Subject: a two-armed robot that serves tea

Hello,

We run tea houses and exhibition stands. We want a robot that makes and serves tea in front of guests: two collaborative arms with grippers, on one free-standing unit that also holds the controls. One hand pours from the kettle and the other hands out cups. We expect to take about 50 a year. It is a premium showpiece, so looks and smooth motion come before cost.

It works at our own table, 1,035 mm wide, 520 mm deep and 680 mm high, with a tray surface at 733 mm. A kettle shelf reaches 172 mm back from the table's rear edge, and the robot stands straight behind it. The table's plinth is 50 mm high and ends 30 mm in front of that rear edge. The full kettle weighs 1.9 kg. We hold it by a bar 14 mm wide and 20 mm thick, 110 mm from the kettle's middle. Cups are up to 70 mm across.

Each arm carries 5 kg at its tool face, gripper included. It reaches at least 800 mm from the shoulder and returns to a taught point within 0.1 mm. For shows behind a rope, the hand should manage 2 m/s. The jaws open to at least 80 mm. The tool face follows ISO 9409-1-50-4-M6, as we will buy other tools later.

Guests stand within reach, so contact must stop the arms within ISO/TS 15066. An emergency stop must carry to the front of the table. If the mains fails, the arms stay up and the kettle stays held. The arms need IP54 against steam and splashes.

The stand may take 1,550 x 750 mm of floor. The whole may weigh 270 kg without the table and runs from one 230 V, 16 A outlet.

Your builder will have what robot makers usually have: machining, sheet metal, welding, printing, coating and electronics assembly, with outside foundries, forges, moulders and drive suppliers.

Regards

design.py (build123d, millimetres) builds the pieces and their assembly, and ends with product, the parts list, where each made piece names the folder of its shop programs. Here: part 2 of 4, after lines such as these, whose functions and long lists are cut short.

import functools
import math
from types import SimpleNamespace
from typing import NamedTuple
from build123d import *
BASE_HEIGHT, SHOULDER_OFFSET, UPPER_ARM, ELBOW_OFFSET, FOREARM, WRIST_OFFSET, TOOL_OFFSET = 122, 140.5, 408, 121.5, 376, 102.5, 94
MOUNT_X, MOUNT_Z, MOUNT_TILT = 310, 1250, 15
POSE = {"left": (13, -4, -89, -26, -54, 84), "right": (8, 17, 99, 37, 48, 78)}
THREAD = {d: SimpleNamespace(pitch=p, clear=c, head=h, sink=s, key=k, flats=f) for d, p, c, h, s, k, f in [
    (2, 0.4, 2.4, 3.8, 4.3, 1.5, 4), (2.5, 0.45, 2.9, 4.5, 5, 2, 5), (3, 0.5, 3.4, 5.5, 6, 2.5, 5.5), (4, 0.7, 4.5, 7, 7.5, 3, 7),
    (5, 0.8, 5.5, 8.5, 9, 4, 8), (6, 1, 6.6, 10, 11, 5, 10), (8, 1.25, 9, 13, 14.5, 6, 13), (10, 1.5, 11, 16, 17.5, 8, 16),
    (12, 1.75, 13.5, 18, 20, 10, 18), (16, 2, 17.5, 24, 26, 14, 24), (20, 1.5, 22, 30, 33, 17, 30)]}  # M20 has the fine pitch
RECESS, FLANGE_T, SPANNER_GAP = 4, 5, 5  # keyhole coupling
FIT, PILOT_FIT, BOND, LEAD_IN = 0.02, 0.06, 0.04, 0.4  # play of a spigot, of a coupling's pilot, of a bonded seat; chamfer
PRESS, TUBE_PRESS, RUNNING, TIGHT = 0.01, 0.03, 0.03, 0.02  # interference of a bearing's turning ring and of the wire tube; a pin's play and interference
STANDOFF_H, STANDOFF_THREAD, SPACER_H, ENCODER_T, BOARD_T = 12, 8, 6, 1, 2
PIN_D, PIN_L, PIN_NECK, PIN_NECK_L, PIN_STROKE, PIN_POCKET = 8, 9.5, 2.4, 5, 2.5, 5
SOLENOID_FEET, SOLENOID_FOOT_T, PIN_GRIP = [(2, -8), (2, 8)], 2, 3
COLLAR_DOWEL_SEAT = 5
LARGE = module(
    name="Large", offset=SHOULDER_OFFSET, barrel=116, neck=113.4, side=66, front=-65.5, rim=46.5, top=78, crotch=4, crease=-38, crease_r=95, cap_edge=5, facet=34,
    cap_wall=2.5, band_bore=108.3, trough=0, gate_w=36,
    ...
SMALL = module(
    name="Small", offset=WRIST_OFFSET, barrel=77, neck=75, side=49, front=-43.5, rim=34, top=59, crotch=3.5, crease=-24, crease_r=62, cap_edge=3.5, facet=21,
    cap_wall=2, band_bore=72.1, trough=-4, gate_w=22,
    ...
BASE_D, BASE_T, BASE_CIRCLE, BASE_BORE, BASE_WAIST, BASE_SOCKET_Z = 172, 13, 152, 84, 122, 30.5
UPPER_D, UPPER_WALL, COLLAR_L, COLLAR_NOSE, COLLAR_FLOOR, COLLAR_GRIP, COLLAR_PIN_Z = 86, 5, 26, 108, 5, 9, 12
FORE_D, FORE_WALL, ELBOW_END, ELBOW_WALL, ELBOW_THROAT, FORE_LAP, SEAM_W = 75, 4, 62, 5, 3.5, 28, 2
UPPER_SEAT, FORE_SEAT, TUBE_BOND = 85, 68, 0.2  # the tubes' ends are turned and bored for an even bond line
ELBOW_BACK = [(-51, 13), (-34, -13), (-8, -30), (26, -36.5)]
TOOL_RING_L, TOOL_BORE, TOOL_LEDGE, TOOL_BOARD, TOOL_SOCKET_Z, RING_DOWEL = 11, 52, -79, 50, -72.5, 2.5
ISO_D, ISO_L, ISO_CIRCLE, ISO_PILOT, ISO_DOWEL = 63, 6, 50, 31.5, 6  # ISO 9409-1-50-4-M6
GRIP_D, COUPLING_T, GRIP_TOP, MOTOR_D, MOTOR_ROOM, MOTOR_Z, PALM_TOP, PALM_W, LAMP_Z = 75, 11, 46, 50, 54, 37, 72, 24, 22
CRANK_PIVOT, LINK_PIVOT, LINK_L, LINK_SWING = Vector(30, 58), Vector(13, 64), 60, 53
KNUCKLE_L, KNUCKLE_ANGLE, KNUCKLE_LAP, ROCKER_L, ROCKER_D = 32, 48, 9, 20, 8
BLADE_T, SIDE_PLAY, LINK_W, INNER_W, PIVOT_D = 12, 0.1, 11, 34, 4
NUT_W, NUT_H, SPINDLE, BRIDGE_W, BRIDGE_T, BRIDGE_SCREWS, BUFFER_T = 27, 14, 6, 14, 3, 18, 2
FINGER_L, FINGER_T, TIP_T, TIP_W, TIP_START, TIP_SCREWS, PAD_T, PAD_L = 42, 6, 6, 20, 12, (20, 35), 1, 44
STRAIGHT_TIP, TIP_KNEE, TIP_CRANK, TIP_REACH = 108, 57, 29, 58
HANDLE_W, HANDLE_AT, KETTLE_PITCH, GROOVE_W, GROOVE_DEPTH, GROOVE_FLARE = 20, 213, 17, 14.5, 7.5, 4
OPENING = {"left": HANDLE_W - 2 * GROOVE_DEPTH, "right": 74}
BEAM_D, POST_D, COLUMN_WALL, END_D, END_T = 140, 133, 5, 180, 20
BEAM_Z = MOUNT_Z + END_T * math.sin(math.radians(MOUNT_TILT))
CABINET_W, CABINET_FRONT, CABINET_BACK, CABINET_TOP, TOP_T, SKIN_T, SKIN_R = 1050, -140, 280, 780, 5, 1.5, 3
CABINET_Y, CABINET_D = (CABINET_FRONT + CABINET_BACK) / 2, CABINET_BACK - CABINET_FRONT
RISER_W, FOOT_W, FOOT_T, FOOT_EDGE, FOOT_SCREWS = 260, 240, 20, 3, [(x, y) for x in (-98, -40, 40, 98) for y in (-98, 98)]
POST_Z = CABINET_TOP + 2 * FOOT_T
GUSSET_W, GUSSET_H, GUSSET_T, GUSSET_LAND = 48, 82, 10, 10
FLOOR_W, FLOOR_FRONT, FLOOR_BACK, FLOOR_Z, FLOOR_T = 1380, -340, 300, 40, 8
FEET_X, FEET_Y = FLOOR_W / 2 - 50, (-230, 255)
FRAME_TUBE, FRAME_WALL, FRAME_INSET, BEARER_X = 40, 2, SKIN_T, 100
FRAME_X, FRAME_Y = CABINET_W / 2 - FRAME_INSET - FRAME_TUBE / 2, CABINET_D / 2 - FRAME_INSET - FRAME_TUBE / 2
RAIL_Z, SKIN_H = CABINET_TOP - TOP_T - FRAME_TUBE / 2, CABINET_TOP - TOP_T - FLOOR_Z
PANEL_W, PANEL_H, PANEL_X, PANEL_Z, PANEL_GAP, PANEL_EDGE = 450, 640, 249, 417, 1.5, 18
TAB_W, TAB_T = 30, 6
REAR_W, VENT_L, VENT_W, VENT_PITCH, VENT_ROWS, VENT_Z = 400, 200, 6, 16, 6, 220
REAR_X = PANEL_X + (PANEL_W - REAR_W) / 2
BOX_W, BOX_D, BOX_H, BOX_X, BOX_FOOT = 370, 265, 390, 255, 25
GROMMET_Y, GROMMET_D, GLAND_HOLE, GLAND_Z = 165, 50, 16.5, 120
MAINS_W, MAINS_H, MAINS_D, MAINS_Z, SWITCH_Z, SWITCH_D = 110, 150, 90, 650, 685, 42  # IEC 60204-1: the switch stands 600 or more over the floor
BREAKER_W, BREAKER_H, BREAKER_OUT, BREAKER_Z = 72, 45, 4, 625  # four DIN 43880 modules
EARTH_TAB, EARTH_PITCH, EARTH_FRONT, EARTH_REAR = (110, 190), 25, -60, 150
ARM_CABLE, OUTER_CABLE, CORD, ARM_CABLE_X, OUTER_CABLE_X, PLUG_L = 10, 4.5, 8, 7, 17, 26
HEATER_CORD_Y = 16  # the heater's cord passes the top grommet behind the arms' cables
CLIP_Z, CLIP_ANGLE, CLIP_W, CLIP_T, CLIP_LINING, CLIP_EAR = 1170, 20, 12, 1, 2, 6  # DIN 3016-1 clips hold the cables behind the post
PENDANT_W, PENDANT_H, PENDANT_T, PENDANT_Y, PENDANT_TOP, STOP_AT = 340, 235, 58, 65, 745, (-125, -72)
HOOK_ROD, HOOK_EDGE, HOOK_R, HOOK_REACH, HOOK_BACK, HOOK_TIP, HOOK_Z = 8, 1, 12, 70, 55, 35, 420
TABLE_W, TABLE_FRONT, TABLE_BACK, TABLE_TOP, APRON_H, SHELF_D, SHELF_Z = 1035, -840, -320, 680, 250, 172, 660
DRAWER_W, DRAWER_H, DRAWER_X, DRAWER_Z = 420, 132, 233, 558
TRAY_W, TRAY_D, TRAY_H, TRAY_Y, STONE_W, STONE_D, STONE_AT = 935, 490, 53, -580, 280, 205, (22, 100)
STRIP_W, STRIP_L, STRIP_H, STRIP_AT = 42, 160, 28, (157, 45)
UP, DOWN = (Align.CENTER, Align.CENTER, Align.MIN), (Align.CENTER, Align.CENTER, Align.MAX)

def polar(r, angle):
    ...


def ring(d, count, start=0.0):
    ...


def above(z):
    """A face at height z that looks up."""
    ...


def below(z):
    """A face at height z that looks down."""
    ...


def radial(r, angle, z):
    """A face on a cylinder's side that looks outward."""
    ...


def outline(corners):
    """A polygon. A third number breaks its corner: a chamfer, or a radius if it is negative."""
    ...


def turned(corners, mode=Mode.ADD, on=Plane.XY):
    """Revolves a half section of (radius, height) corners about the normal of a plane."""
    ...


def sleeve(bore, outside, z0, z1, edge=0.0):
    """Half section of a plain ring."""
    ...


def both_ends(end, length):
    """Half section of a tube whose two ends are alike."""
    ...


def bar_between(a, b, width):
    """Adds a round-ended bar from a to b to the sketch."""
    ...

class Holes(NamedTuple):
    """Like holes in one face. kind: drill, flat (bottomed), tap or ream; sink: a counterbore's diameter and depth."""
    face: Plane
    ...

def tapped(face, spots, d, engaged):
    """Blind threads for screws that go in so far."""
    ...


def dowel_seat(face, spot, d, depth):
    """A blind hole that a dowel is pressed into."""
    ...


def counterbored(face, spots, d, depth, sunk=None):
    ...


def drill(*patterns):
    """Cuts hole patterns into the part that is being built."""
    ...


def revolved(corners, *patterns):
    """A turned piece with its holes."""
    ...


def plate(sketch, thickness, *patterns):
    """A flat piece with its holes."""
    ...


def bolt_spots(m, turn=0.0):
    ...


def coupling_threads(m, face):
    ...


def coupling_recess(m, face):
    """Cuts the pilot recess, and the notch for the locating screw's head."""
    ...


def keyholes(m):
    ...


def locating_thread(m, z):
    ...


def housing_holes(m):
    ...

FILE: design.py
def make_solenoid_plunger():
    """The brake pin's neck is pressed into its nose."""
    bore, floor = (PIN_NECK - PRESS) / 2, PIN_NECK_L + PIN_GRIP
    return revolved([(0, floor), (bore, floor), (bore, PIN_NECK_L), (2, PIN_NECK_L), (2, PIN_NECK_L + 3), (3, PIN_NECK_L + 3), (3, PIN_NECK_L + 7.5), (0, PIN_NECK_L + 7.5)])


# ======== Base, upper arm, forearm and tool end

BASE_FACE = above(BASE_HEIGHT + LARGE.face)
BASE_RIM = BASE_FACE.origin.Z + RECESS
BASE_SECTION = [(BASE_BORE / 2, 0, LEAD_IN), (BASE_D / 2, 0, LEAD_IN), (BASE_D / 2, BASE_T, -2), (BASE_WAIST / 2, BASE_T, -5), (LARGE.neck / 2, BASE_RIM),
                (LARGE.pilot / 2, BASE_RIM, 0.3), (LARGE.pilot / 2, BASE_RIM - RECESS), (BASE_BORE / 2, BASE_RIM - RECESS, LEAD_IN)]
BASE_HOLES = {"bolts": counterbored(above(BASE_T), ring(BASE_CIRCLE, 4, 45), 8, BASE_T, 4),
              "dowels": Holes(above(BASE_T), ring(BASE_CIRCLE, 2), 6 + RUNNING, BASE_T, "ream"),
              "coupling": coupling_threads(LARGE, BASE_FACE),
              "socket": Holes(radial(BASE_WAIST / 2, 90, BASE_SOCKET_Z), [(0, 0)], 20, 21, "tap", sink=(25, 5))}


def make_base():
    with BuildPart() as p:
        turned(BASE_SECTION)
        for turn in (0, 180):  # a notch for either side of the beam
            coupling_recess(LARGE, BASE_FACE.rotated((0, 0, turn)))
        drill(*BASE_HOLES.values())
    return p.part


COLLAR_SECTION = [(UPPER_D / 2 - UPPER_WALL, 0, LEAD_IN), ((LARGE.pilot - PILOT_FIT) / 2, 0, LEAD_IN), ((LARGE.pilot - PILOT_FIT) / 2, RECESS + 0.2), (LARGE.neck / 2, RECESS + 0.2),
                  (LARGE.neck / 2, COLLAR_L - 9), (COLLAR_NOSE / 2, COLLAR_L), ((UPPER_SEAT + TUBE_BOND) / 2, COLLAR_L, LEAD_IN), ((UPPER_SEAT + TUBE_BOND) / 2, COLLAR_FLOOR),
                  (UPPER_D / 2 - UPPER_WALL, COLLAR_FLOOR)]
COLLAR_SCREWS = counterbored(above(COLLAR_L), bolt_spots(LARGE), LARGE.bolt, COLLAR_L, COLLAR_L - COLLAR_GRIP)
COLLAR_PIN = Holes(radial(LARGE.neck / 2, 0, COLLAR_PIN_Z), [(0, 0)], 5, (LARGE.neck - UPPER_SEAT) / 2 + 0.5, "tap")  # secures the bonded tube
COLLAR_DOWEL = Holes(below(0), housing_holes(LARGE)["collar dowel"].spots, LARGE.dowel + RUNNING, LARGE.dowel_l - COLLAR_DOWEL_SEAT + 1, "ream", True)
UPPER_START = LARGE.mount + COLLAR_FLOOR
UPPER_L = UPPER_ARM - 2 * UPPER_START
UPPER_LAP = COLLAR_L - COLLAR_FLOOR + 0.2
UPPER_END = [(UPPER_D / 2 - UPPER_WALL, 0), (UPPER_SEAT / 2, 0, LEAD_IN), (UPPER_SEAT / 2, UPPER_LAP), (UPPER_D / 2, UPPER_LAP + 0.5)]
UPPER_HOLES = Holes(radial(UPPER_D / 2, 0, 0), [(COLLAR_PIN_Z - COLLAR_FLOOR, 0), (UPPER_L - COLLAR_PIN_Z + COLLAR_FLOOR, 0)], 5.2, UPPER_WALL + 0.5)


def make_arm_collar(): return revolved(COLLAR_SECTION, COLLAR_SCREWS, COLLAR_PIN, COLLAR_DOWEL)
def make_upper_arm_tube(): return revolved(both_ends(UPPER_END, UPPER_L), UPPER_HOLES)


ELBOW_FACE = above(ELBOW_OFFSET + LARGE.face)
ELBOW_MOUTH = Plane.YZ.offset(ELBOW_END)
FORE_SPIGOT, FORE_BORE, ELBOW_BORE, ELBOW_FLANGE_T = FORE_SEAT - TUBE_BOND, 52, 80, 14
FORE_START = ELBOW_END + SEAM_W
FORE_L = FOREARM - SMALL.mount - FLANGE_T - SPANNER_GAP - SEAM_W - FORE_START
FORE_END = [(FORE_D / 2, 0), (FORE_SEAT / 2, 0, LEAD_IN), (FORE_SEAT / 2, FORE_LAP + 1), (FORE_D / 2 - FORE_WALL, FORE_LAP + 1.5)]
FORE_HOLES = Holes(radial(FORE_D / 2, 0, 0), [(FORE_LAP / 2, 0), (FORE_L - FORE_LAP / 2, 0)], 5.2, FORE_WALL + 0.5)
ELBOW_HOLES = {"coupling": coupling_threads(LARGE, ELBOW_FACE),
               "tube": Holes(above(FORE_SPIGOT / 2), [(FORE_START + FORE_LAP / 2, 0)], 5, (FORE_SPIGOT - FORE_BORE) / 2 + 0.5, "tap")}


def elbow_bend(wall=0.0):
    """The bend that tapers from the elbow joint to the forearm: circles that fan round its throat."""
    big, small = LARGE.neck / 2, FORE_D / 2
    centre = Vector(big + ELBOW_THROAT, 0, small + ELBOW_THROAT)
    backs = [(-big, centre.Z), *ELBOW_BACK, (centre.X, -small)]
    with BuildPart() as p:
        for x, z in backs:
            back = Vector(x, 0, z)
            across = (back - centre).normalized()
            throat = centre + across * ELBOW_THROAT
            with BuildSketch(Plane((back + throat) / 2, x_dir=-across, z_dir=across.cross(Vector(0, 1, 0)))):
                Circle((back - throat).length / 2 - wall)
        loft()
    return p.part


def elbow_skin(stock=0.0):
    bend, start = elbow_bend(), LARGE.neck / 2 + ELBOW_THROAT - ELBOW_END
    spigot, end = FORE_SPIGOT / 2 + stock, SEAM_W + FORE_LAP + stock
    with BuildPart() as p:
        add(bend)
        turned(sleeve(0, LARGE.neck, FORE_D / 2 + ELBOW_THROAT, ELBOW_FACE.origin.Z + RECESS + stock))
        turned([(0, start), (FORE_D / 2, start), (FORE_D / 2, stock), (spigot, stock), (spigot, end, LEAD_IN * (not stock)), (0, end)], on=ELBOW_MOUTH.rotated((90, 0, 0)))
    return p.part


def elbow_room():
    bend, under = elbow_bend(ELBOW_WALL), ELBOW_FACE.origin.Z - ELBOW_FLANGE_T
    with BuildPart() as p:
        add(bend)
        split(bisect_by=above(under), keep=Keep.BOTTOM)
        split(bisect_by=ELBOW_MOUTH.offset(-8), keep=Keep.BOTTOM)
        turned([(0, under - 1), (ELBOW_BORE / 2 - 4, under - 1), (ELBOW_BORE / 2, under + 3), (ELBOW_BORE / 2, ELBOW_OFFSET - 45), (0, ELBOW_OFFSET - 45)])
        turned(sleeve(0, FORE_BORE, -10, 2 * FORE_LAP + 4), on=ELBOW_MOUTH)
    return p.part


def make_elbow():
    skin, room = elbow_skin(), elbow_room()
    with BuildPart() as p:
        add(skin)
        add(room, mode=Mode.SUBTRACT)
        coupling_recess(LARGE, ELBOW_FACE)
        drill(*ELBOW_HOLES.values())
    return p.part


FITTING_COLLAR = FLANGE_T + SPANNER_GAP
FITTING_L, FITTING_BORE = FITTING_COLLAR + SEAM_W + FORE_LAP, 42
FITTING_SECTION = [(FITTING_BORE / 2, 0, LEAD_IN), ((SMALL.pilot - PILOT_FIT) / 2, 0, LEAD_IN), ((SMALL.pilot - PILOT_FIT) / 2, FITTING_COLLAR), (FORE_D / 2, FITTING_COLLAR),
                   (FORE_D / 2, FITTING_COLLAR + SEAM_W), (FORE_SPIGOT / 2, FITTING_COLLAR + SEAM_W), (FORE_SPIGOT / 2, FITTING_L, LEAD_IN), (FITTING_BORE / 2, FITTING_L, LEAD_IN)]
FITTING_HOLES = {"locating": locating_thread(SMALL, 0),
                 "tube": Holes(radial(FORE_SPIGOT / 2, 180, FITTING_L - FORE_LAP / 2), [(0, 0)], 5, (FORE_SPIGOT - FITTING_BORE) / 2 + 0.5, "tap")}


def make_forearm_fitting():
    with BuildPart() as p:
        turned(FITTING_SECTION)
        turned(sleeve(SMALL.gear_body, FORE_D + 2, FLANGE_T, FITTING_COLLAR), Mode.SUBTRACT)
        extrude(keyholes(SMALL), FLANGE_T, mode=Mode.SUBTRACT)
        drill(*FITTING_HOLES.values())
    return p.part


def make_seam_ring(): return revolved(sleeve(FORE_SPIGOT, FORE_D, -0.2, SEAM_W + 0.2))
def make_forearm_tube(): return revolved(both_ends(FORE_END, FORE_L), FORE_HOLES)


TOOL_SPLIT = SMALL.face + RECESS - TOOL_RING_L
TOOL_RING_SECTION = [(TOOL_BORE / 2 - 2, TOOL_SPLIT - 2), ((TOOL_BORE - FIT) / 2, TOOL_SPLIT - 2, LEAD_IN), ((TOOL_BORE - FIT) / 2, TOOL_SPLIT), (SMALL.neck / 2, TOOL_SPLIT, LEAD_IN),
                     (SMALL.neck / 2, SMALL.face + RECESS), (SMALL.pilot / 2, SMALL.face + RECESS, 0.3), (SMALL.pilot / 2, SMALL.face), (TOOL_BORE / 2 - 2, SMALL.face, LEAD_IN)]
TOOL_RING_HOLES = {"coupling": Holes(above(SMALL.face), bolt_spots(SMALL), SMALL.bolt, TOOL_RING_L - RECESS, "tap"),
                   "body": counterbored(above(SMALL.face), ring(SMALL.bolt_circle, SMALL.bolts), 2.5, TOOL_RING_L - RECESS, 3),
                   "dowel": Holes(above(SMALL.face), [polar(SMALL.bolt_circle / 2, -90 / SMALL.bolts)], RING_DOWEL + RUNNING, TOOL_RING_L - RECESS, "ream")}
TOOL_END_SECTION = [(0, -TOOL_OFFSET + 6), (ISO_PILOT / 2, -TOOL_OFFSET + 6), (ISO_PILOT / 2, -TOOL_OFFSET, LEAD_IN), (ISO_D / 2, -TOOL_OFFSET, LEAD_IN), (ISO_D / 2, ISO_L - TOOL_OFFSET),
                    (SMALL.neck / 2, ISO_L - TOOL_OFFSET, 1.5), (SMALL.neck / 2, TOOL_SPLIT, LEAD_IN), (TOOL_BORE / 2, TOOL_SPLIT, LEAD_IN), (TOOL_BORE / 2, TOOL_LEDGE),
                    (18, TOOL_LEDGE), (18, TOOL_LEDGE - 4), (0, TOOL_LEDGE - 4)]
TOOL_END_HOLES = {"ring": tapped(above(TOOL_SPLIT), TOOL_RING_HOLES["body"].spots, 2.5, 6),
                  "ring dowel": dowel_seat(above(TOOL_SPLIT), *TOOL_RING_HOLES["dowel"].spots, RING_DOWEL, 5),
                  "board": tapped(above(TOOL_LEDGE), ring(42, 2, 90), 2.5, 4.4),
                  "tool": tapped(below(-TOOL_OFFSET), ring(ISO_CIRCLE, 4, 45), 6, 7.5),
                  "dowel": Holes(below(-TOOL_OFFSET), [(ISO_CIRCLE / 2, 0)], ISO_DOWEL, 6, "ream", True),
                  "socket": Holes(radial(SMALL.neck / 2, 90, TOOL_SOCKET_Z), [(0, 0)], 8, 12.5, "tap", sink=(12, 1))}


def make_tool_ring():
    with BuildPart() as p:
        turned(TOOL_RING_SECTION)
        coupling_recess(SMALL, above(SMALL.face))
        drill(*TOOL_RING_HOLES.values())
    return p.part


def make_tool_end(): return revolved(TOOL_END_SECTION, *TOOL_END_HOLES.values())


TOOL_SOCKETS = {"power": (11, -3), "bus": (-11, -3), "tool": (0, 12)}


def make_tool_board():
    return revolved(sleeve(0, TOOL_BOARD, 0, BOARD_T), Holes(above(BOARD_T), TOOL_END_HOLES["board"].spots, 2.7, BOARD_T))


# ======== Gripper: a lead screw lifts a nut, whose slots rock two cranks; each finger rides on a parallelogram

BODY_SCREW_SPOTS = ring(64.5, 2, 25) + ring(64.5, 2, -25)
COUPLING_SECTION = [(12, -4), ((ISO_PILOT - FIT) / 2, -4, LEAD_IN), ((ISO_PILOT - FIT) / 2, 0), (GRIP_D / 2, 0, 1), (GRIP_D / 2, COUPLING_T, LEAD_IN),
                    ((MOTOR_ROOM - FIT) / 2, COUPLING_T), ((MOTOR_ROOM - FIT) / 2, COUPLING_T + 2, LEAD_IN), (12, COUPLING_T + 2, 3)]
COUPLING_HOLES = {"tool": counterbored(above(COUPLING_T + 2), ring(ISO_CIRCLE, 4, 45), 6, COUPLING_T + 2, 8.2),
                  "dowel": Holes(above(COUPLING_T + 2), [(ISO_CIRCLE / 2, 0)], ISO_DOWEL + RUNNING, COUPLING_T + 2, "ream"),
                  "body": Holes(above(COUPLING_T), BODY_SCREW_SPOTS, 4, COUPLING_T, "tap"),
                  "leads": Holes(radial(GRIP_D / 2, 90, COUPLING_T / 2), [(0, 0)], 6, 27),
                  "socket": Holes(radial(GRIP_D / 2, 90, COUPLING_T / 2), [(0, 0)], 8, 12, "tap", True, (10, 1))}
GRIP_BODY_SECTION = [(8, MOTOR_Z, LEAD_IN), (MOTOR_ROOM / 2, MOTOR_Z), (MOTOR_ROOM / 2, COUPLING_T, LEAD_IN), (GRIP_D / 2, COUPLING_T, LEAD_IN), (GRIP_D / 2, PALM_TOP),
                     (0, PALM_TOP), (0, MOTOR_Z + 3), (8, MOTOR_Z + 3)]
PALM_OUTLINE = [(-GRIP_D / 2 - 1, CRANK_PIVOT.Y + 4), (-LINK_PIVOT.X - 5, PALM_TOP), (LINK_PIVOT.X + 5, PALM_TOP), (GRIP_D / 2 + 1, CRANK_PIVOT.Y + 4)]
BEVEL_PATH, BEVEL_DEPTH, BEVEL_ANGLE = GRIP_D / 2 + 1, 3, 62
SLOT_W, NUT_POCKET = BLADE_T + 2 * SIDE_PLAY, 42
NUT_RISE = ROCKER_L * math.sin(math.radians(LINK_SWING / 2))

NUT_FLOOR, NUT_CEILING = round(CRANK_PIVOT.Y - NUT_RISE - NUT_H / 2 - 0.05, 1), round(CRANK_PIVOT.Y + NUT_RISE + NUT_H / 2 + 0.05, 1)
GRIP_BODY_HOLES = {"coupling": counterbored(above(GRIP_TOP), BODY_SCREW_SPOTS, 4, GRIP_TOP - COUPLING_T),
                   "motor": counterbored(above(GRIP_TOP), ring(34, 2), 3, GRIP_TOP - MOTOR_Z),
                   "bridge": tapped(above(PALM_TOP), ring(BRIDGE_SCREWS, 2), 2.5, 5),
                   "spindle": Holes(above(NUT_FLOOR), [(0, 0)], SPINDLE + 1, 3),
                   "cranks": Holes(Plane.YZ.offset(PALM_W / 2), [(way * CRANK_PIVOT.X, CRANK_PIVOT.Y) for way in (1, -1)], PIVOT_D - TIGHT, PALM_W, "ream"),
                   "links": Holes(Plane.YZ.offset(PALM_W / 2), [(way * LINK_PIVOT.X, LINK_PIVOT.Y) for way in (1, -1)], PIVOT_D - TIGHT, PALM_W, "ream"),
                   "lamp": Holes(radial(GRIP_D / 2, 0, LAMP_Z), [(0, 0)], 5, 11.5)}
KNUCKLE, LINK_END = Vector(*polar(KNUCKLE_L, 90 - KNUCKLE_ANGLE)), Vector(0, LINK_L)
OUTER_L = (LINK_END - KNUCKLE).length
KNUCKLE_PIN = KNUCKLE + (LINK_END - KNUCKLE).normalized() * KNUCKLE_LAP
ROCKER = Vector(*polar(ROCKER_L, 180 + LINK_SWING / 2))
CRANK_HOLES = [Holes(above(BLADE_T), [(0, 0)], PIVOT_D + RUNNING, BLADE_T, "ream"),
               Holes(above(BLADE_T), [(v.X, v.Y) for v in (KNUCKLE, KNUCKLE_PIN)], PIVOT_D - TIGHT, BLADE_T, "ream")]
FINGER_HEEL = CRANK_PIVOT - LINK_PIVOT
FINGER_HOLES = [Holes(above(BLADE_T), [(0, 0), (FINGER_HEEL.X, FINGER_HEEL.Y)], PIVOT_D - TIGHT, BLADE_T, "ream"),
                Holes(Plane.YZ, [(z, BLADE_T / 2) for z in TIP_SCREWS], THREAD[3].clear, FINGER_T)]
# Forked links: length, width, thickness, pin places, and the width and depth of the fork at each end
OUTER_LINK = SimpleNamespace(length=OUTER_L, width=LINK_W, thick=PALM_W, pins=(0, KNUCKLE_LAP, OUTER_L), forks=((SLOT_W, KNUCKLE_LAP + 8), (SLOT_W, 10)))
INNER_LINK = SimpleNamespace(length=LINK_L, width=LINK_W - 2, thick=INNER_W, pins=(0, LINK_L), forks=((PALM_W + 2 * SIDE_PLAY, 22), (SLOT_W, 11)))
TIP_HOLES = Holes(above(TIP_T), [(z, 0) for z in TIP_SCREWS], 3, TIP_T, "tap")
PAD_PLACE = Pos(TIP_KNEE, 0) * Rot(0, 0, TIP_CRANK) * Pos(TIP_REACH - PAD_L / 2 - 1, 0)


def make_gripper_coupling(): return revolved(COUPLING_SECTION, *COUPLING_HOLES.values())


def make_gripper_body():
    with BuildPart() as p:
        turned(GRIP_BODY_SECTION)
        with BuildSketch(above(GRIP_TOP)):  # two cheeks stay
            Rectangle(GRIP_D + 2, GRIP_D + 2)
            Rectangle(PALM_W, GRIP_D + 2, mode=Mode.SUBTRACT)
            Rectangle(SLOT_W, GRIP_D + 2)
        extrude(amount=PALM_TOP - GRIP_TOP, mode=Mode.SUBTRACT)
        waste = outline([*PALM_OUTLINE, (GRIP_D / 2 + 1, PALM_TOP + 1), (-GRIP_D / 2 - 1, PALM_TOP + 1)])
        extrude(Plane.YZ * waste, PALM_W, both=True, mode=Mode.SUBTRACT)
        with BuildSketch(above(NUT_FLOOR)):
            RectangleRounded(SLOT_W, NUT_POCKET, 5.5)
        extrude(amount=GRIP_TOP - NUT_FLOOR, mode=Mode.SUBTRACT)
        for middle in (0, 180):  # the deck's bevel runs out before the cheeks
            cone = [(0, GRIP_TOP - BEVEL_DEPTH), (BEVEL_DEPTH, GRIP_TOP), (0, GRIP_TOP)]
            section = Rot(0, 0, middle - BEVEL_ANGLE) * (Plane.XZ * outline([(BEVEL_PATH - r, z) for r, z in cone]))
            revolve(section, Axis.Z, 2 * BEVEL_ANGLE, mode=Mode.SUBTRACT)
            for way in (1, -1):
                turned(cone, Mode.SUBTRACT, Plane(Rot(0, 0, middle + way * BEVEL_ANGLE) * Pos(BEVEL_PATH, 0)))
        drill(*GRIP_BODY_HOLES.values())
    return p.part


def crank_outline():
    with BuildSketch() as s:
        bar_between((0, 0), KNUCKLE, 10)
        bar_between(KNUCKLE, KNUCKLE_PIN, 10)
        bar_between((0, 0), ROCKER, 4.4)
        with Locations(ROCKER):
            Circle(ROCKER_D / 2 - 0.03)
        hollows = [v for v in s.vertices() if abs(Vector(v).cross(ROCKER.normalized()).length - 2.2) < 0.01 and Vector(v).dot(ROCKER) > 0]
        fillet([*hollows, s.vertices().sort_by_distance(KNUCKLE + Vector(-6.5, 1))[0]], 3)
    return s.sketch


def finger_outline():
    with BuildSketch() as s:
        bar_between((0, 0), FINGER_HEEL, 10)
        add(outline([(-FINGER_T, 9), (-5, 0), (0, -3), (FINGER_HEEL.X, FINGER_HEEL.Y), (FINGER_HEEL.X + 3, FINGER_HEEL.Y + 4), (0, 13, -4), (0, FINGER_L, 2), (-FINGER_T, FINGER_L)]))
    return s.sketch


def link_outline(link):
    with BuildSketch() as s:
        bar_between((0, 0), (link.length, 0), link.width)
    return s.sketch


def link_holes(link):
    return Holes(above(link.thick), [(x, 0) for x in link.pins], PIVOT_D + RUNNING, link.thick, "ream")


def forked_link(link):
    with BuildPart() as p:
        extrude(link_outline(link), link.thick)
        for x, (gap, depth) in zip((0, link.length), link.forks):
            with BuildSketch(Plane.XZ):
                with Locations((x, link.thick / 2)):
                    RectangleRounded(2 * depth, gap, 2)
            extrude(amount=link.width, both=True, mode=Mode.SUBTRACT)
        drill(link_holes(link))
    return p.part


NUT_SLOT = 8
NUT_THREAD = Holes(above(NUT_H / 2), [(0, 0)], SPINDLE, NUT_H, "tap")


def make_gripper_nut():
    with BuildPart() as p:
        Box(BLADE_T + SIDE_PLAY, NUT_W, NUT_H)
        with Locations((0, NUT_W / 2), (0, -NUT_W / 2)):
            Box(2 * BLADE_T, 2 * NUT_SLOT, ROCKER_D, mode=Mode.SUBTRACT)
        drill(NUT_THREAD)
    return p.part


BRIDGE_TOP = NUT_CEILING + BUFFER_T + BRIDGE_T
BRIDGE_H = BRIDGE_TOP - PALM_TOP
BRIDGE_HOLES = Holes(above(BRIDGE_H), GRIP_BODY_HOLES["bridge"].spots, THREAD[2.5].clear, BRIDGE_H)


def bridge_outline():
    with BuildSketch() as s:
        RectangleRounded(PALM_W, BRIDGE_W, 2)
    return s.sketch


def make_palm_bridge():
    """Spans the cheeks. Its rubber buffer stops the opening nut softly, so that the screw cannot jam."""
    with BuildPart() as p:
        extrude(bridge_outline(), BRIDGE_H)
        Box(SLOT_W, BRIDGE_W, BRIDGE_H - BRIDGE_T, align=UP, mode=Mode.SUBTRACT)
        drill(BRIDGE_HOLES)
    return p.part


def make_nut_buffer(): return plate(RectangleRounded(BLADE_T - 1, BRIDGE_W - 1, 1), BUFFER_T)


def fingertip_outline(cranked):
    half = TIP_W / 2
    if not cranked:
        return outline([(TIP_START, -half, -2), (STRAIGHT_TIP, -half, -2), (STRAIGHT_TIP, half, -2), (TIP_START, half, -2)])
    shift = half * math.tan(math.radians(TIP_CRANK / 2))
    ends = [(PAD_PLACE * Pos(PAD_L / 2 + 1, y)).position for y in (-half, half)]
    return outline([(TIP_START, -half, -2), (TIP_KNEE + shift, -half, -6), *((e.X, e.Y, -2) for e in ends), (TIP_KNEE - shift, half, -6), (TIP_START, half, -2)])


def make_crank(): return plate(crank_outline(), BLADE_T, *CRANK_HOLES)
def make_finger(): return plate(finger_outline(), BLADE_T, *FINGER_HOLES)
def make_outer_link(): return forked_link(OUTER_LINK)  # pinned fast to its crank
def make_inner_link(): return forked_link(INNER_LINK)
def make_cranked_fingertip(): return plate(fingertip_outline(True), TIP_T, TIP_HOLES)
def make_finger_pad(): return plate(RectangleRounded(PAD_L, TIP_W - 2, 2), PAD_T)
def make_handle_pad(): return plate(RectangleRounded(GROOVE_W - 1, TIP_W - 4, 2), PAD_T)


JAW_T = FINGER_T + TIP_T
JAW_HOLES = Holes(above(JAW_T), TIP_HOLES.spots, TIP_HOLES.d, TIP_T, "tap")
GROOVE = Pos(HANDLE_AT - LINK_PIVOT.Y - math.sqrt(LINK_L ** 2 - OPENING["left"] ** 2 / 4), 0, JAW_T - GROOVE_DEPTH) * Rot(0, 0, KETTLE_PITCH)


def make_straight_fingertip():
    """The groove's flare finds a handle that stands 4 mm aside. Its walls take the full kettle's moment; the pad on its floor takes the weight."""
    side = [(GROOVE_W / 2, 0), (GROOVE_W / 2, GROOVE_DEPTH - GROOVE_FLARE), (GROOVE_W / 2 + GROOVE_FLARE, GROOVE_DEPTH)]
    section = outline([*side, *((-x, z) for x, z in reversed(side))])
    with BuildPart() as p:
        extrude(fingertip_outline(False), JAW_T)
        Box(FINGER_L + 1, TIP_W, FINGER_T, align=(Align.MIN, Align.CENTER, Align.MIN), mode=Mode.SUBTRACT)
        extrude(GROOVE * (Plane.XZ * section), TIP_W, both=True, mode=Mode.SUBTRACT)
        drill(JAW_HOLES)
    return p.part


def make_mirrored_fingertip():
    tip = make_straight_fingertip()
    with BuildPart() as p:
        add(tip)
        mirror(about=Plane.XZ, mode=Mode.REPLACE)
    return p.part


GRIP_MOTOR_THREADS = Holes(above(MOTOR_Z), GRIP_BODY_HOLES["motor"].spots, 3, 6, "flat", True)


def make_gripper_motor():
    return revolved([(0, MOTOR_Z - 22), (MOTOR_D / 2, MOTOR_Z - 22, 1), (MOTOR_D / 2, MOTOR_Z), (7.98, MOTOR_Z), (7.98, MOTOR_Z + 2, LEAD_IN), (3.55, MOTOR_Z + 2), (3.55, MOTOR_Z - 8),
                     (6, MOTOR_Z - 8), (6, MOTOR_Z - 12.1), (0, MOTOR_Z - 12.1)], GRIP_MOTOR_THREADS)


def make_gripper_spindle():
    r = SPINDLE / 2
    return revolved([(0, MOTOR_Z - 12.05), (5.9, MOTOR_Z - 12.05), (5.9, MOTOR_Z - 8.05), (3.5, MOTOR_Z - 8.05), (3.5, MOTOR_Z + 2), (r, MOTOR_Z + 2),
                     (r, NUT_CEILING - 1, 0.5), (0, NUT_CEILING - 1)])


def make_gripper_lamp(): return revolved([(0, -10), (2.45, -10), (2.45, 0), (3.2, 0), (3.2, 1.2, -1), (0, 1.2)])
def make_gripper_socket(): return revolved([(0, -9), (4, -9, 0.5), (4, 0), (4.8, 0), (4.8, 2), (4, 2), (4, 8, 0.5), (0, 8)])
def make_gripper_plug(): return revolved([(4, 2), (5, 2), (5, 11), (4.5, 11), (4.5, 20), (3.2, PLUG_L), (0, PLUG_L), (0, 8.5), (4, 8.5)])


# ======== Column and cabinet

def mount(side):
    """The face of a beam flange, with Z along the first axis."""
    way = 1 if side == "right" else -1
    return Pos(way * MOUNT_X, 0, MOUNT_Z) * Rot(0, 0, 90 - 90 * way) * Rot(0, 90 + MOUNT_TILT, 0)


BEAM_VENT = Holes(below(-BEAM_D / 2), [(0, 0)], 10, COLUMN_WALL + 1)
CLIP_HOLES = {side: Holes(radial(POST_D / 2, 90 - way * CLIP_ANGLE, CLIP_Z - POST_Z), [(0, 0)], 5, COLUMN_WALL + 1, "tap") for side, way in zip(POSE, (-1, 1))}
END_HOLES = [Holes(above(0), BASE_HOLES["bolts"].spots, 8, 13, "tap", True), Holes(above(0), BASE_HOLES["dowels"].spots, 6 - TIGHT, END_T, "ream")]
END_SECTION = [(15, -END_T), (END_D / 2, -END_T, 3), (END_D / 2, 0, 1), (15, 0)]
FOOT_HOLES = counterbored(above(FOOT_T), FOOT_SCREWS, 10, FOOT_T)
RISER_HOLES = Holes(above(FOOT_T), FOOT_SCREWS, 10, FOOT_T, "tap")
BOX_SCREWS = [(x * (BOX_W / 2 - 30), y * (BOX_D / 2 + BOX_FOOT)) for x in (1, -1) for y in (1, -1)]
MAINS_THREADS = Holes(above(0), [(x * (MAINS_W / 2 - 9), y * (MAINS_H / 2 - 9)) for x in (1, -1) for y in (1, -1)], 5, 9, "flat", True)
FLOOR_HOLES = {"feet": Holes(above(FLOOR_T), [(way * FEET_X, y) for way in (1, -1) for y in FEET_Y], 12, FLOOR_T, "tap"),
               "boxes": Holes(above(FLOOR_T), [(x + way * BOX_X, y + CABINET_Y) for way in (-1, 1) for x, y in BOX_SCREWS], 6, FLOOR_T, "tap"),
               "earth": Holes(above(FLOOR_T), [(0, EARTH_REAR), *((way * EARTH_PITCH, y) for way in (-1, 1) for y in (EARTH_FRONT, EARTH_REAR))], 6, FLOOR_T, "tap")}
PANEL_SCREWS = {w: [(x * (w / 2 - PANEL_EDGE), y * (PANEL_H / 2 - PANEL_EDGE)) for x in (1, -1) for y in (1, -1)] for w in (PANEL_W, REAR_W)}
TAB_OUT = FRAME_X - FRAME_TUBE / 2 - PANEL_X - PANEL_W / 2 + PANEL_EDGE
TAB_HOLE = Holes(above(TAB_T), [(0, 0)], 5, TAB_T, "tap")
RAIL_L, BEARER_L = 2 * FRAME_X - FRAME_TUBE, 2 * FRAME_Y - FRAME_TUBE
CRADLE_L, CRADLE_BACK, CRADLE_LIP, CRADLE_T, CHEEK_W, CHEEK_H = 260, 100, 30, 2.5, 25, 50
CRADLE_W, CHEEK_SPAN = PENDANT_T + 2 * CRADLE_T + 1, PENDANT_W + 2 * (CRADLE_T + SKIN_R)
LUG_T, CONTACT_T = 1, 1.2


def make_beam():
    with BuildPart() as p:
        with BuildSketch(Plane.YZ):
            Circle(BEAM_D / 2)
            Circle(BEAM_D / 2 - COLUMN_WALL, mode=Mode.SUBTRACT)
        extrude(amount=MOUNT_X + END_T, both=True)
        for side in POSE:
            split(bisect_by=Plane(Pos(0, 0, -BEAM_Z) * mount(side)).offset(-END_T), keep=Keep.BOTTOM)
        drill(BEAM_VENT)
    return p.part


POST_L = round(BEAM_Z - POST_Z - math.sqrt(BEAM_D ** 2 - POST_D ** 2) / 2 - 2)


def make_post():
    with BuildPart() as p:
        turned(sleeve(POST_D - 2 * COLUMN_WALL, POST_D, 0, POST_L))
        with Locations((0, 0, BEAM_Z - POST_Z)):
            Cylinder(BEAM_D / 2, 2 * POST_D, rotation=(0, 90, 0), mode=Mode.SUBTRACT)
        drill(*CLIP_HOLES.values())
    return p.part


def square_plate(width):
    with BuildSketch() as s:
        RectangleRounded(width, width, 20)
        Circle(20, mode=Mode.SUBTRACT)  # vent
    return s.sketch


def column_plate(width, holes):
    with BuildPart() as p:
        extrude(square_plate(width), FOOT_T)
        chamfer(p.faces().sort_by(Axis.Z)[-1].outer_wire().edges(), FOOT_EDGE)
        drill(holes)
    return p.part


def top_outline():
    with BuildSketch() as s:
        RectangleRounded(CABINET_W, CABINET_D, SKIN_R + SKIN_T)
        with Locations((0, GROMMET_Y - CABINET_Y)):
            Circle(GROMMET_D / 2, mode=Mode.SUBTRACT)
    return s.sketch


def floor_outline():
    return outline([(x * FLOOR_W / 2, y, -20) for x, y in ((-1, FLOOR_FRONT), (1, FLOOR_FRONT), (1, FLOOR_BACK), (-1, FLOOR_BACK))])


def tab_outline():
    return outline([(-12, -TAB_W / 2, -3), (TAB_OUT, -TAB_W / 2), (TAB_OUT, TAB_W / 2), (-12, TAB_W / 2, -3)])


def frame_tube(length):
    with BuildPart() as p:
        with BuildSketch():
            RectangleRounded(FRAME_TUBE, FRAME_TUBE, 2 * FRAME_WALL)
            RectangleRounded(FRAME_TUBE - 2 * FRAME_WALL, FRAME_TUBE - 2 * FRAME_WALL, FRAME_WALL, mode=Mode.SUBTRACT)
        extrude(amount=length)
    return p.part


def channel(width, left, right, t=SKIN_T):
    """Section of a sheet that is folded up at both sides."""
    w, r = width / 2, SKIN_R
    return outline([(-w, left), (-w, 0, -r - t), (w, 0, -r - t), (w, right), (w - t, right), (w - t, t, -r), (t - w, t, -r), (t - w, left)])


SHELL_SIDE = CABINET_D - SKIN_R - SKIN_T
BACK_W = CABINET_W - 2 * (SKIN_R + SKIN_T)


def make_cabinet_shell():
    with BuildPart() as p:
        extrude(channel(CABINET_W, SHELL_SIDE, SHELL_SIDE), SKIN_H)
        with BuildSketch(Plane.XZ):
            with Locations(*[(way * PANEL_X, PANEL_Z - FLOOR_Z) for way in (1, -1)]):
                RectangleRounded(PANEL_W + 2 * PANEL_GAP, PANEL_H + 2 * PANEL_GAP, 3)
        extrude(amount=SKIN_T, both=True, mode=Mode.SUBTRACT)
        with Locations((0, CABINET_D / 2, GLAND_Z - FLOOR_Z)):
            Cylinder(GLAND_HOLE / 2, CABINET_W, rotation=(0, 90, 0), mode=Mode.SUBTRACT)
    return p.part


def make_cabinet_back():
    """Frames the two rear panels. The strip between them carries the mains unit"""
    with BuildPart() as p:
        with BuildSketch():
            Rectangle(BACK_W, SKIN_H, align=(Align.CENTER, Align.MIN))
            with Locations(*[(way * REAR_X, PANEL_Z - FLOOR_Z) for way in (1, -1)]):
                RectangleRounded(REAR_W + 2 * PANEL_GAP, PANEL_H + 2 * PANEL_GAP, 3, mode=Mode.SUBTRACT)
            with Locations((0, GLAND_Z - FLOOR_Z)):
                Circle(GLAND_HOLE / 2, mode=Mode.SUBTRACT)
            with Locations((0, SWITCH_Z - FLOOR_Z)):
                Circle(SWITCH_D / 2 + 0.5, mode=Mode.SUBTRACT)
            with Locations((0, BREAKER_Z - FLOOR_Z)):
                RectangleRounded(BREAKER_W + 1, BREAKER_H + 1, 1, mode=Mode.SUBTRACT)
            with Locations((0, MAINS_Z - FLOOR_Z)), Locations(*MAINS_THREADS.spots):
                Circle(THREAD[MAINS_THREADS.d].clear / 2, mode=Mode.SUBTRACT)
        extrude(amount=SKIN_T)
    return p.part


def make_rear_panel():
    """Vented at top and bottom. It opens the way to a control box's rear screws and plugs"""
    with BuildPart() as p:
        with BuildSketch():
            RectangleRounded(REAR_W, PANEL_H, 2)
            with Locations((0, VENT_Z), (0, -VENT_Z)), GridLocations(1, VENT_PITCH, 1, VENT_ROWS):
                SlotOverall(VENT_L, VENT_W, mode=Mode.SUBTRACT)
        extrude(amount=SKIN_T)
        drill(Holes(above(SKIN_T), PANEL_SCREWS[REAR_W], THREAD[5].clear, SKIN_T))
    return p.part


def make_cord_hook():
    """The pendant's coiled cord hangs on it, under the cradle"""
    with BuildPart() as p:
        with BuildLine(Plane.XZ):
            FilletPolyline((0, HOOK_BACK), (0, 0), (HOOK_REACH, 0), (HOOK_REACH, HOOK_TIP), radius=HOOK_R)
        with BuildSketch(above(HOOK_BACK)):
            Circle(HOOK_ROD / 2)
        sweep()
        chamfer(p.faces().filter_by(GeomType.PLANE).edges(), HOOK_EDGE)
    return p.part


def make_end_flange(): return revolved(END_SECTION, *END_HOLES)
def make_foot_plate(): return column_plate(FOOT_W, FOOT_HOLES)
def make_riser_plate(): return column_plate(RISER_W, RISER_HOLES)
def make_gusset(): return plate(outline([(0, 0, 6), (GUSSET_W, 0), (GUSSET_W, GUSSET_LAND), (GUSSET_LAND, GUSSET_H), (0, GUSSET_H)]), GUSSET_T)
def make_cabinet_top(): return plate(top_outline(), TOP_T)
def make_floor_plate(): return plate(floor_outline(), FLOOR_T, *FLOOR_HOLES.values())
def make_frame_upright(): return frame_tube(SKIN_H)
def make_frame_rail(): return frame_tube(RAIL_L)
def make_frame_bearer(): return frame_tube(BEARER_L)
def make_access_panel(): return plate(RectangleRounded(PANEL_W, PANEL_H, 2), SKIN_T, Holes(above(SKIN_T), PANEL_SCREWS[PANEL_W], THREAD[5].clear, SKIN_T))
def make_panel_tab(): return plate(tab_outline(), TAB_T, TAB_HOLE)


def make_pendant_cradle():
    """A channel whose back reaches round both ends of the pendant with a folded cheek."""
    cheeks = Plane((-CRADLE_W / 2, CRADLE_BACK, CRADLE_L / 2), x_dir=(0, 0, 1), z_dir=(0, 1, 0))
    with BuildPart() as p:
        extrude(channel(CRADLE_W, CRADLE_BACK, CRADLE_LIP, CRADLE_T), CRADLE_L)
        extrude(cheeks * channel(CHEEK_SPAN, CHEEK_W, CHEEK_W, CRADLE_T), -CHEEK_H)
    return p.part


# ---- Bought parts of the stand

def make_levelling_foot(): return revolved([(0, 0), (25, 0), (25, 6), (10, 14), (6, 14), (6, FLOOR_Z + 14, 1), (0, FLOOR_Z + 14)])


def make_top_grommet():
    r, top = GROMMET_D / 2, TOP_T + 2
    return revolved([(0, -2), (r + 1.5, -2, -1), (r + 1.5, 0), (r, 0), (r, TOP_T), (r + 3, TOP_T), (r + 3, top, -1), (0, top)],
                    *(Holes(above(top), ring(2 * x, 2), d, top + 2) for x, d in ((ARM_CABLE_X, ARM_CABLE), (OUTER_CABLE_X, OUTER_CABLE))),
                    Holes(above(top), [(0, HEATER_CORD_Y)], CORD, top + 2))


def make_cable_gland():
    with BuildPart() as p:
        turned([(0, -8), (8, -8, 0.5), (8, 5.5), (10.5, 5.5), (10.5, 22, -4), (0, 22)])
        with BuildSketch():
            RegularPolygon(10, 6, major_radius=False)
        extrude(amount=3.5)
        drill(Holes(above(22), [(0, 0)], CORD, 30))
    return p.part


def make_control_box():
    with BuildPart() as p:
        with BuildSketch():
            RectangleRounded(BOX_W, BOX_D, 12)
        extrude(amount=BOX_H)
        with Locations(*[(way * (BOX_W / 2 - 30), 0) for way in (1, -1)]):
            Box(30, BOX_D + 2 * BOX_FOOT + 24, 3, align=UP)
        with Locations(Plane.XZ.offset(BOX_D / 2)), Locations((0, BOX_H - 90)), GridLocations(1, 14, 1, 8):
            Box(220, 5, 4, mode=Mode.SUBTRACT)
        drill(Holes(above(3), BOX_SCREWS, THREAD[6].clear, 3))
    return p.part


def make_mains_unit():
    """Hangs behind the cabinet's back, with its switch and breaker standing out through it, so both are worked from outside"""
    with BuildPart() as p:
        Box(MAINS_W, MAINS_H, MAINS_D, align=DOWN)
        with Locations((0, SWITCH_Z - MAINS_Z)):
            Cylinder(SWITCH_D / 2, SKIN_T, align=UP)
        with Locations((0, BREAKER_Z - MAINS_Z)):
            Box(BREAKER_W, BREAKER_H, BREAKER_OUT, align=UP)
            with GridLocations(BREAKER_W / 2, 1, 2, 1):
                Box(24, 7, BREAKER_OUT + 8, align=UP)
        drill(MAINS_THREADS)
    return p.part


def make_breaker_cover():
    with BuildPart() as p:
        Box(BREAKER_W, BREAKER_H, 12, align=UP)
        Box(BREAKER_W - 4, BREAKER_H - 4, 10, align=UP, mode=Mode.SUBTRACT)
    return p.part


def make_main_switch_knob():
    with BuildPart() as p:
        Cylinder(SWITCH_D / 2 - 2, 4, align=UP)
        with BuildSketch():
            SlotOverall(SWITCH_D - 6, 10)
        extrude(amount=18)
    return p.part


def make_earth_tab():
    with BuildPart() as p:
        Cylinder(4, 1, align=UP)
        Box(6.3, 0.8, 11, align=UP)
    return p.part


def make_contact_washer(): return revolved(sleeve(6.2, 12, 0, CONTACT_T))


def make_earth_lug():
    with BuildPart() as p:
        with BuildSketch():
            Circle(6)
            Rectangle(5, 18, align=(Align.CENTER, Align.MIN))
            Circle(3.2, mode=Mode.SUBTRACT)
        extrude(amount=1)
    return p.part


def pendant_profile(inset=0.0):
    return Plane.XZ * outline([(inset, inset - PENDANT_H, -8), (PENDANT_T - inset, inset - PENDANT_H, -8), (PENDANT_T - inset, -55, -40), (14 - inset, -inset, -4), (inset, -inset)])


def make_pendant():
    with BuildPart() as p:
        extrude(pendant_profile(), PENDANT_W / 2, both=True)
        extrude(pendant_profile().moved(Pos(PENDANT_T - 8, 0, 0)), PENDANT_W / 2, both=True, mode=Mode.SUBTRACT)
    return p.part


def make_pendant_face():
    with BuildPart() as p:
        extrude(pendant_profile(), PENDANT_W / 2, both=True)
        extrude(pendant_profile().moved(Pos(PENDANT_T - 8, 0, 0)), PENDANT_W / 2, both=True, mode=Mode.INTERSECT)
        with Locations((PENDANT_T, 0, -PENDANT_H / 2 - 35)):
            Box(2, 200, 125, mode=Mode.SUBTRACT)
    return p.part


def make_stop_button(): return revolved([(0, 0), (11, 0), (11, 12), (16, 12), (16, 24, -4), (0, 24)])
def make_base_socket(): return revolved([(0, -14), (10, -14, 0.8), (10, 0), (12, 0), (12, 7), (9.5, 7), (9.5, 17), (0, 17)])
def make_base_plug(): return revolved([(9.5, 8), (12.5, 8), (12.5, 24), (10, 24), (10, 40, -3), (0, 40), (0, 17), (9.5, 17)])
def make_dust_cap(): return revolved([(0, 0), (12, 0, 1), (12, 14), (9.5, 14), (9.5, 2), (0, 2)])


def make_tool_socket():
    with BuildPart() as p:
        turned([(0, -10), (4, -10, 0.5), (4, 0), (5.5, 0), (5.5, 2), (4.5, 2), (4.5, 3), (5.5, 3), (5.5, 12, 0.8), (0, 12)])
        with BuildSketch(above(3)), PolarLocations(5.5, 24):
            Rectangle(0.6, 0.6, rotation=45)
        extrude(amount=9, mode=Mode.SUBTRACT)
    return p.part


def make_cable_tie(tube, cable):
    """A band round an arm's tube and the cable on it."""
    with BuildPart() as p:
        for grow, mode in ((0.8, Mode.ADD), (0, Mode.SUBTRACT)):
            big, small, apart = tube / 2 + grow, cable / 2 + 0.5 + grow, (tube + cable) / 2 + 0.5
            angle = math.degrees(math.acos((big - small) / apart))
            with BuildSketch():
                Circle(big)
                with Locations((apart, 0)):
                    Circle(small)
                x, y = polar(small, angle)
                Polygon(polar(big, -angle), (apart + x, -y), (apart + x, y), polar(big, angle), align=None)
            extrude(amount=1.25, both=True, mode=mode)
    return p.part


def clip_eye(cable):
    """Where a clip holds its cable: beside its screw, and over its seat."""
    return cable / 2 + CLIP_LINING + CLIP_EAR, cable / 2 + CLIP_LINING


def make_cable_clip(cable):
    """A rubber-lined P-clip, closed on its cable"""
    beside, over = clip_eye(cable)
    with BuildPart() as p:
        with BuildSketch(Plane.YZ):
            with Locations((-CLIP_EAR, 0)):
                Rectangle(CLIP_EAR + beside, CLIP_T, align=(Align.MIN, Align.MIN))
            with Locations((beside, over)):
                Circle(over)
                Circle(cable / 2, mode=Mode.SUBTRACT)
        extrude(amount=CLIP_W / 2, both=True)
        drill(Holes(above(CLIP_T), [(0, 0)], THREAD[5].clear, CLIP_T))
    return p.part


# ---- Standard parts

def make_screw(standard, d, length):
    t = THREAD[d]
    head, height = {"ISO4762": (t.head, d), "ISO4017": (0, 2 if d == 3 else 0.7 * d), "ISO7380": (1.9 * d, 0.55 * d), "ISO4026": (0, 0)}[standard]
    with BuildPart() as p:
        turned([(0, -length), (d / 2, -length, 0.12 * d), (d / 2, 0), (0, 0)])
        if standard == "ISO4017":
            with BuildSketch():
                RegularPolygon(t.flats / 2, 6, major_radius=False)
            extrude(amount=height)
            return p.part
        if head:
            turned([(0, 0), (head / 2, 0), (head / 2, height, -0.8 * height * (standard == "ISO7380")), (0, height)])
        with BuildSketch(above(height)):
            RegularPolygon((t.key if standard == "ISO4762" else round(d * 0.62) if head else d / 2) / 2, 6, major_radius=False)
        extrude(amount=-0.55 * (height or d), mode=Mode.SUBTRACT)
    return p.part


def make_dowel(d, length): return revolved(sleeve(0, d, 0, length, 0.1 * d))


def make_nut(d, height):
    with BuildPart() as p:
        with BuildSketch():
            RegularPolygon(THREAD[d].flats / 2, 6, major_radius=False)
            Circle(d / 2, mode=Mode.SUBTRACT)
        extrude(amount=height)
    return p.part


def make_standoff(d, height):
    """A hexagonal post with a stud below and a thread above."""
    with BuildPart() as p:
        with BuildSketch():
            RegularPolygon(THREAD[d].flats / 2, 6, major_radius=False, rotation=30)
        extrude(amount=height)
        Cylinder(d / 2, 2 * d, align=DOWN)
        drill(Holes(above(height), [(0, 0)], d, STANDOFF_THREAD, "flat", True))
    return p.part


def make_board_spacer(): return revolved(sleeve(2.7, 5, 0, SPACER_H))

# ======== The tea table and what stands on it

def make_table():
    depth, middle = TABLE_BACK - TABLE_FRONT, (TABLE_BACK + TABLE_FRONT) / 2
    with BuildPart() as p:
        with Locations((0, middle, TABLE_TOP)):
            Box(TABLE_W, depth, APRON_H, align=DOWN)
        fillet(p.edges(), 3)
        with BuildSketch(above(TABLE_TOP)):  # drip gutter
            with Locations((0, middle)):
                Rectangle(TABLE_W - 44, depth - 24)
                Rectangle(TRAY_W - 10, depth - 50, mode=Mode.SUBTRACT)
        extrude(amount=-10, mode=Mode.SUBTRACT)
        with Locations((0, middle, 0)):
            Box(480, depth - 100, TABLE_TOP - APRON_H, align=UP)
            Box(760, depth - 60, 50, align=UP)
        with Locations((45, TABLE_BACK + SHELF_D / 2, SHELF_Z)):  # shelf for the heater
            Box(340, SHELF_D, 25, align=DOWN)
        with Locations(*[(way * DRAWER_X, TABLE_FRONT, DRAWER_Z) for way in (1, -1)]):
            Box(DRAWER_W + 4, 760, DRAWER_H + 3, mode=Mode.SUBTRACT)
        with Locations(*[(way * (DRAWER_X + DRAWER_W / 2), TABLE_FRONT, DRAWER_Z) for way in (1, -1)]):
            Box(44, 8, DRAWER_H + 3, mode=Mode.SUBTRACT)
    return p.part


def make_drawer():
    with BuildPart() as p:
        Box(DRAWER_W, 378, DRAWER_H, align=(Align.CENTER, Align.MIN, Align.MIN))
        with Locations((0, 20, 10)):
            Box(DRAWER_W - 24, 346, DRAWER_H, align=(Align.CENTER, Align.MIN, Align.MIN), mode=Mode.SUBTRACT)
        with Locations((0, 0, DRAWER_H + 56)):
            Cylinder(80, 22, rotation=(90, 0, 0), mode=Mode.SUBTRACT)
    return p.part


def make_tray():
    with BuildPart() as p:
        with BuildSketch():
            RectangleRounded(TRAY_W, TRAY_D, 28)
        extrude(amount=TRAY_H)
        fillet(p.edges().group_by(Axis.Z)[-1], 6)
        with BuildSketch(above(TRAY_H)):
            RectangleRounded(TRAY_W - 30, TRAY_D - 30, 12)
            Rectangle(TRAY_W - 50, TRAY_D - 44, mode=Mode.SUBTRACT)
            with GridLocations(1, 15, 1, 29):
                Rectangle(TRAY_W - 44, 4)
        extrude(amount=-4, mode=Mode.SUBTRACT)
        with Locations((*STONE_AT, TRAY_H)):
            Box(STONE_W, STONE_D, 10, align=DOWN, mode=Mode.SUBTRACT)
    return p.part


def make_tray_stone(): return plate(Rectangle(STONE_W - 1, STONE_D - 1), 10)


def vessel(side, wall=2.0, lid=()):
    """Revolves a wall through (radius, height) points: open, or closed by the points of a lid."""
    with BuildSketch(Plane.XZ) as s:
        with BuildLine():
            Spline(*side)
            if lid:
                Polyline(side[-1], *lid, (0, 0), side[0])
            else:
                inner = [(side[0][0] - wall, 1.5 * wall), *((r - wall, min(z + wall, side[-1][1])) for r, z in side[1:])]
                Line(side[-1], inner[-1])
                Spline(*inner)
                Polyline(inner[0], (0, 1.5 * wall), (0, 0), side[0])
        make_face()
    revolve(s.sketch, Axis.Z)


def spout(rows):
    """Lofts a spout through rows of x, z, lean and diameter."""
    loft([Face(Wire.make_circle(d / 2, Plane(Pos(x, 0, z) * Rot(0, lean, 0)))) for x, z, lean, d in rows])


def crockery(side, wall=2.0, lid=(), ear=None, beak=(), oval=1.0):
    """ear: x, z and radius of a ring handle."""
    with BuildPart() as p:
        vessel(side, wall, lid)
        if ear:
            with BuildPart():
                with Locations((ear[0], 0, ear[1])):
                    Torus(ear[2], 4, rotation=(90, 0, 0))
                turned([(0, 0), *((r - wall / 2, z) for r, z in side), (0, side[-1][1])], Mode.SUBTRACT)
        if beak:
            spout(beak)
        if oval != 1:
            scale(by=(1, oval, 1))
    return p.part


def make_bowl_cup(): return crockery([(14, 0), (25, 10), (29, 24), (34, 34)])
def make_tall_cup(): return crockery([(12, 0), (19, 10), (20, 35), (21, 60)])
def make_coaster(): return revolved([(0, 0), (26, 0), (38, 7), (38, 9), (35, 9), (25, 4), (0, 4)])
def make_dish(): return crockery([(24, 0), (44, 11), (54, 25), (61, 36)], 3, oval=0.7)
def make_scoop(): return crockery([(22, 0), (36, 7), (43, 15), (48, 22)], 3, oval=0.6)
def make_strainer(): return crockery([(36, 0), (30, 20), (29, 45), (40, 66)])
def make_pitcher(): return crockery([(28, 0), (44, 18), (45, 42), (38, 62), (40, 74)], 3, ear=(-54, 44, 19), beak=[(39, 56, 0, 6), (42, 66, 0, 13), (48, 73.5, 0, 22)])
def make_clay_pot(): return crockery([(30, 0), (47, 18), (47, 42), (30, 62)], 4, ear=(-57, 34, 19), beak=[(47, 30, 80, 16), (60, 39, 45, 13), (69, 57, 25, 9)])


def make_glass_pot():
    return crockery([(36, 0), (58, 25), (56, 65), (32, 100)], lid=[(32, 106), (6, 116), (6, 124), (11, 134), (0, 142)], ear=(-76, 62, 32),
                    beak=[(50, 38, 80, 24), (74, 58, 25, 17), (86, 104, 25, 10)])


def make_utensil_holder():
    with BuildPart() as p:
        Box(80, 72, 8, align=UP)
        Box(72, 64, 112, align=UP)
        with Locations((0, 0, 8)):
            Box(60, 52, 104, align=UP, mode=Mode.SUBTRACT)
        for x, y, lean, length, d in ((14, -12, -19, 190, 13), (-16, 10, 19, 190, 15), (4, 14, -7, 170, 7), (-6, -14, 9, 175, 7), (-2, 0, 13, 165, 6)):
            with Locations(Pos(x, y, 5) * Rot(0, lean, 0)):
                Cone(d / 4, d / 2, length, align=UP)
    return p.part


KETTLE_GRIP, KETTLE_SIDE = (-110, 76), [(70, 0), (69, 35), (64, 82), (53, 110), (40, 121)]


def make_kettle():
    return crockery(KETTLE_SIDE, lid=[(38, 124), (20, 129), (0, 130)],
                    beak=[(57, 32, 80, 40), (82, 56, 32, 30), (97, 90, 26, 19), (117, 110, 58, 12)])


def make_kettle_handle():
    body = crockery(KETTLE_SIDE, lid=[(0, 121)])
    with BuildPart() as p:
        with BuildSketch(Plane.XZ):
            with Locations((KETTLE_GRIP[0] + 31, KETTLE_GRIP[1])):
                RectangleRounded(76, 86, 30)
                RectangleRounded(48, 60, 18, mode=Mode.SUBTRACT)
        extrude(amount=HANDLE_W / 2 + 0.15, both=True)
        add(body, mode=Mode.SUBTRACT)
    return p.part


def make_kettle_foot(): return revolved([(0, -12), (KETTLE_SIDE[0][0], -12, -5), KETTLE_SIDE[0], (0, 0)])
def make_kettle_knob(): return revolved([(0, 130), (6, 129.7), (6, 138), (10, 141), (10, 150, -3), (0, 150)])


def make_heater():
    with BuildPart() as p:
        with BuildSketch():
            SlotOverall(270, 160)
        extrude(amount=66)
        with BuildSketch():
            with Locations((88, 0)):
                RectangleRounded(100, 150, 20)
        extrude(amount=100, taper=6)
        with Locations((-55, 0, 66)):
            Cylinder(76, 6, align=DOWN, mode=Mode.SUBTRACT)
    return p.part


def make_socket_strip():
    with BuildPart() as p:
        Box(STRIP_W, STRIP_L, STRIP_H, align=UP)
        fillet(p.edges(), 4)
        with BuildSketch(above(STRIP_H)), GridLocations(13, 42, 2, 3):
            Rectangle(2, 7)
        extrude(amount=-8, mode=Mode.SUBTRACT)
    return p.part


def make_tap():
    with BuildPart() as p:
        with BuildLine(Plane.XZ):
            Line((0, 0), (0, 190))
            CenterArc((-45, 190), 45, 0, 180)
        with BuildSketch():
            Circle(4)
        sweep()
        Cylinder(9, 20, align=UP)
    return p.part


# ======== Parts list

ORANGE, BLACK, GREY, ALU, STEEL = "#f8761a paint", "#17171a anodised", "#c9cbd0 paint", "aluminium 6061-T6", "mild steel S235"
PIECES, PLACES, SCREWS, BODIES = {}, {}, {}, {"frame": []}
JOINS, JOINTS, COUPLES, LOOPS, STOPS, SPRINGS, DRIVES, TOOLS, CABLES = [], [], [], [], [], [], [], [], []


def made(material, finish, *names, **words):
    for name in names:
        PIECES[name] = {"folder": name.lower().replace(" ", "_"), "material": material, "finish": finish, **words}


def bought(name, what, finish=None, grams=None, **words):
    PIECES[name] = {"bought": what, **({"finish": finish} if finish else {}), **({"grams": grams} if grams else {}), **words}


def screw(name, standard, d, length, finish="blackened steel"):
    SCREWS[name] = (standard, d, length)
    bought(name, f"{standard} M{d}x{length}", finish)


def thread(male, d, z0, z1, pitch=None, at=Pos()):
    return {"male": male, "d": d, "pitch": pitch or THREAD[d].pitch, "from": point(at, 0, 0, z0), "to": point(at, 0, 0, z1)}


def point(place, x=0.0, y=0.0, z=0.0):
    return [round(v, 4) for v in (place * Pos(x, y, z)).position]


def heading(place, x=0.0, y=0.0, z=1.0):
    return [round(v, 7) for v in ((place * Pos(x, y, z)).position - place.position).normalized()]
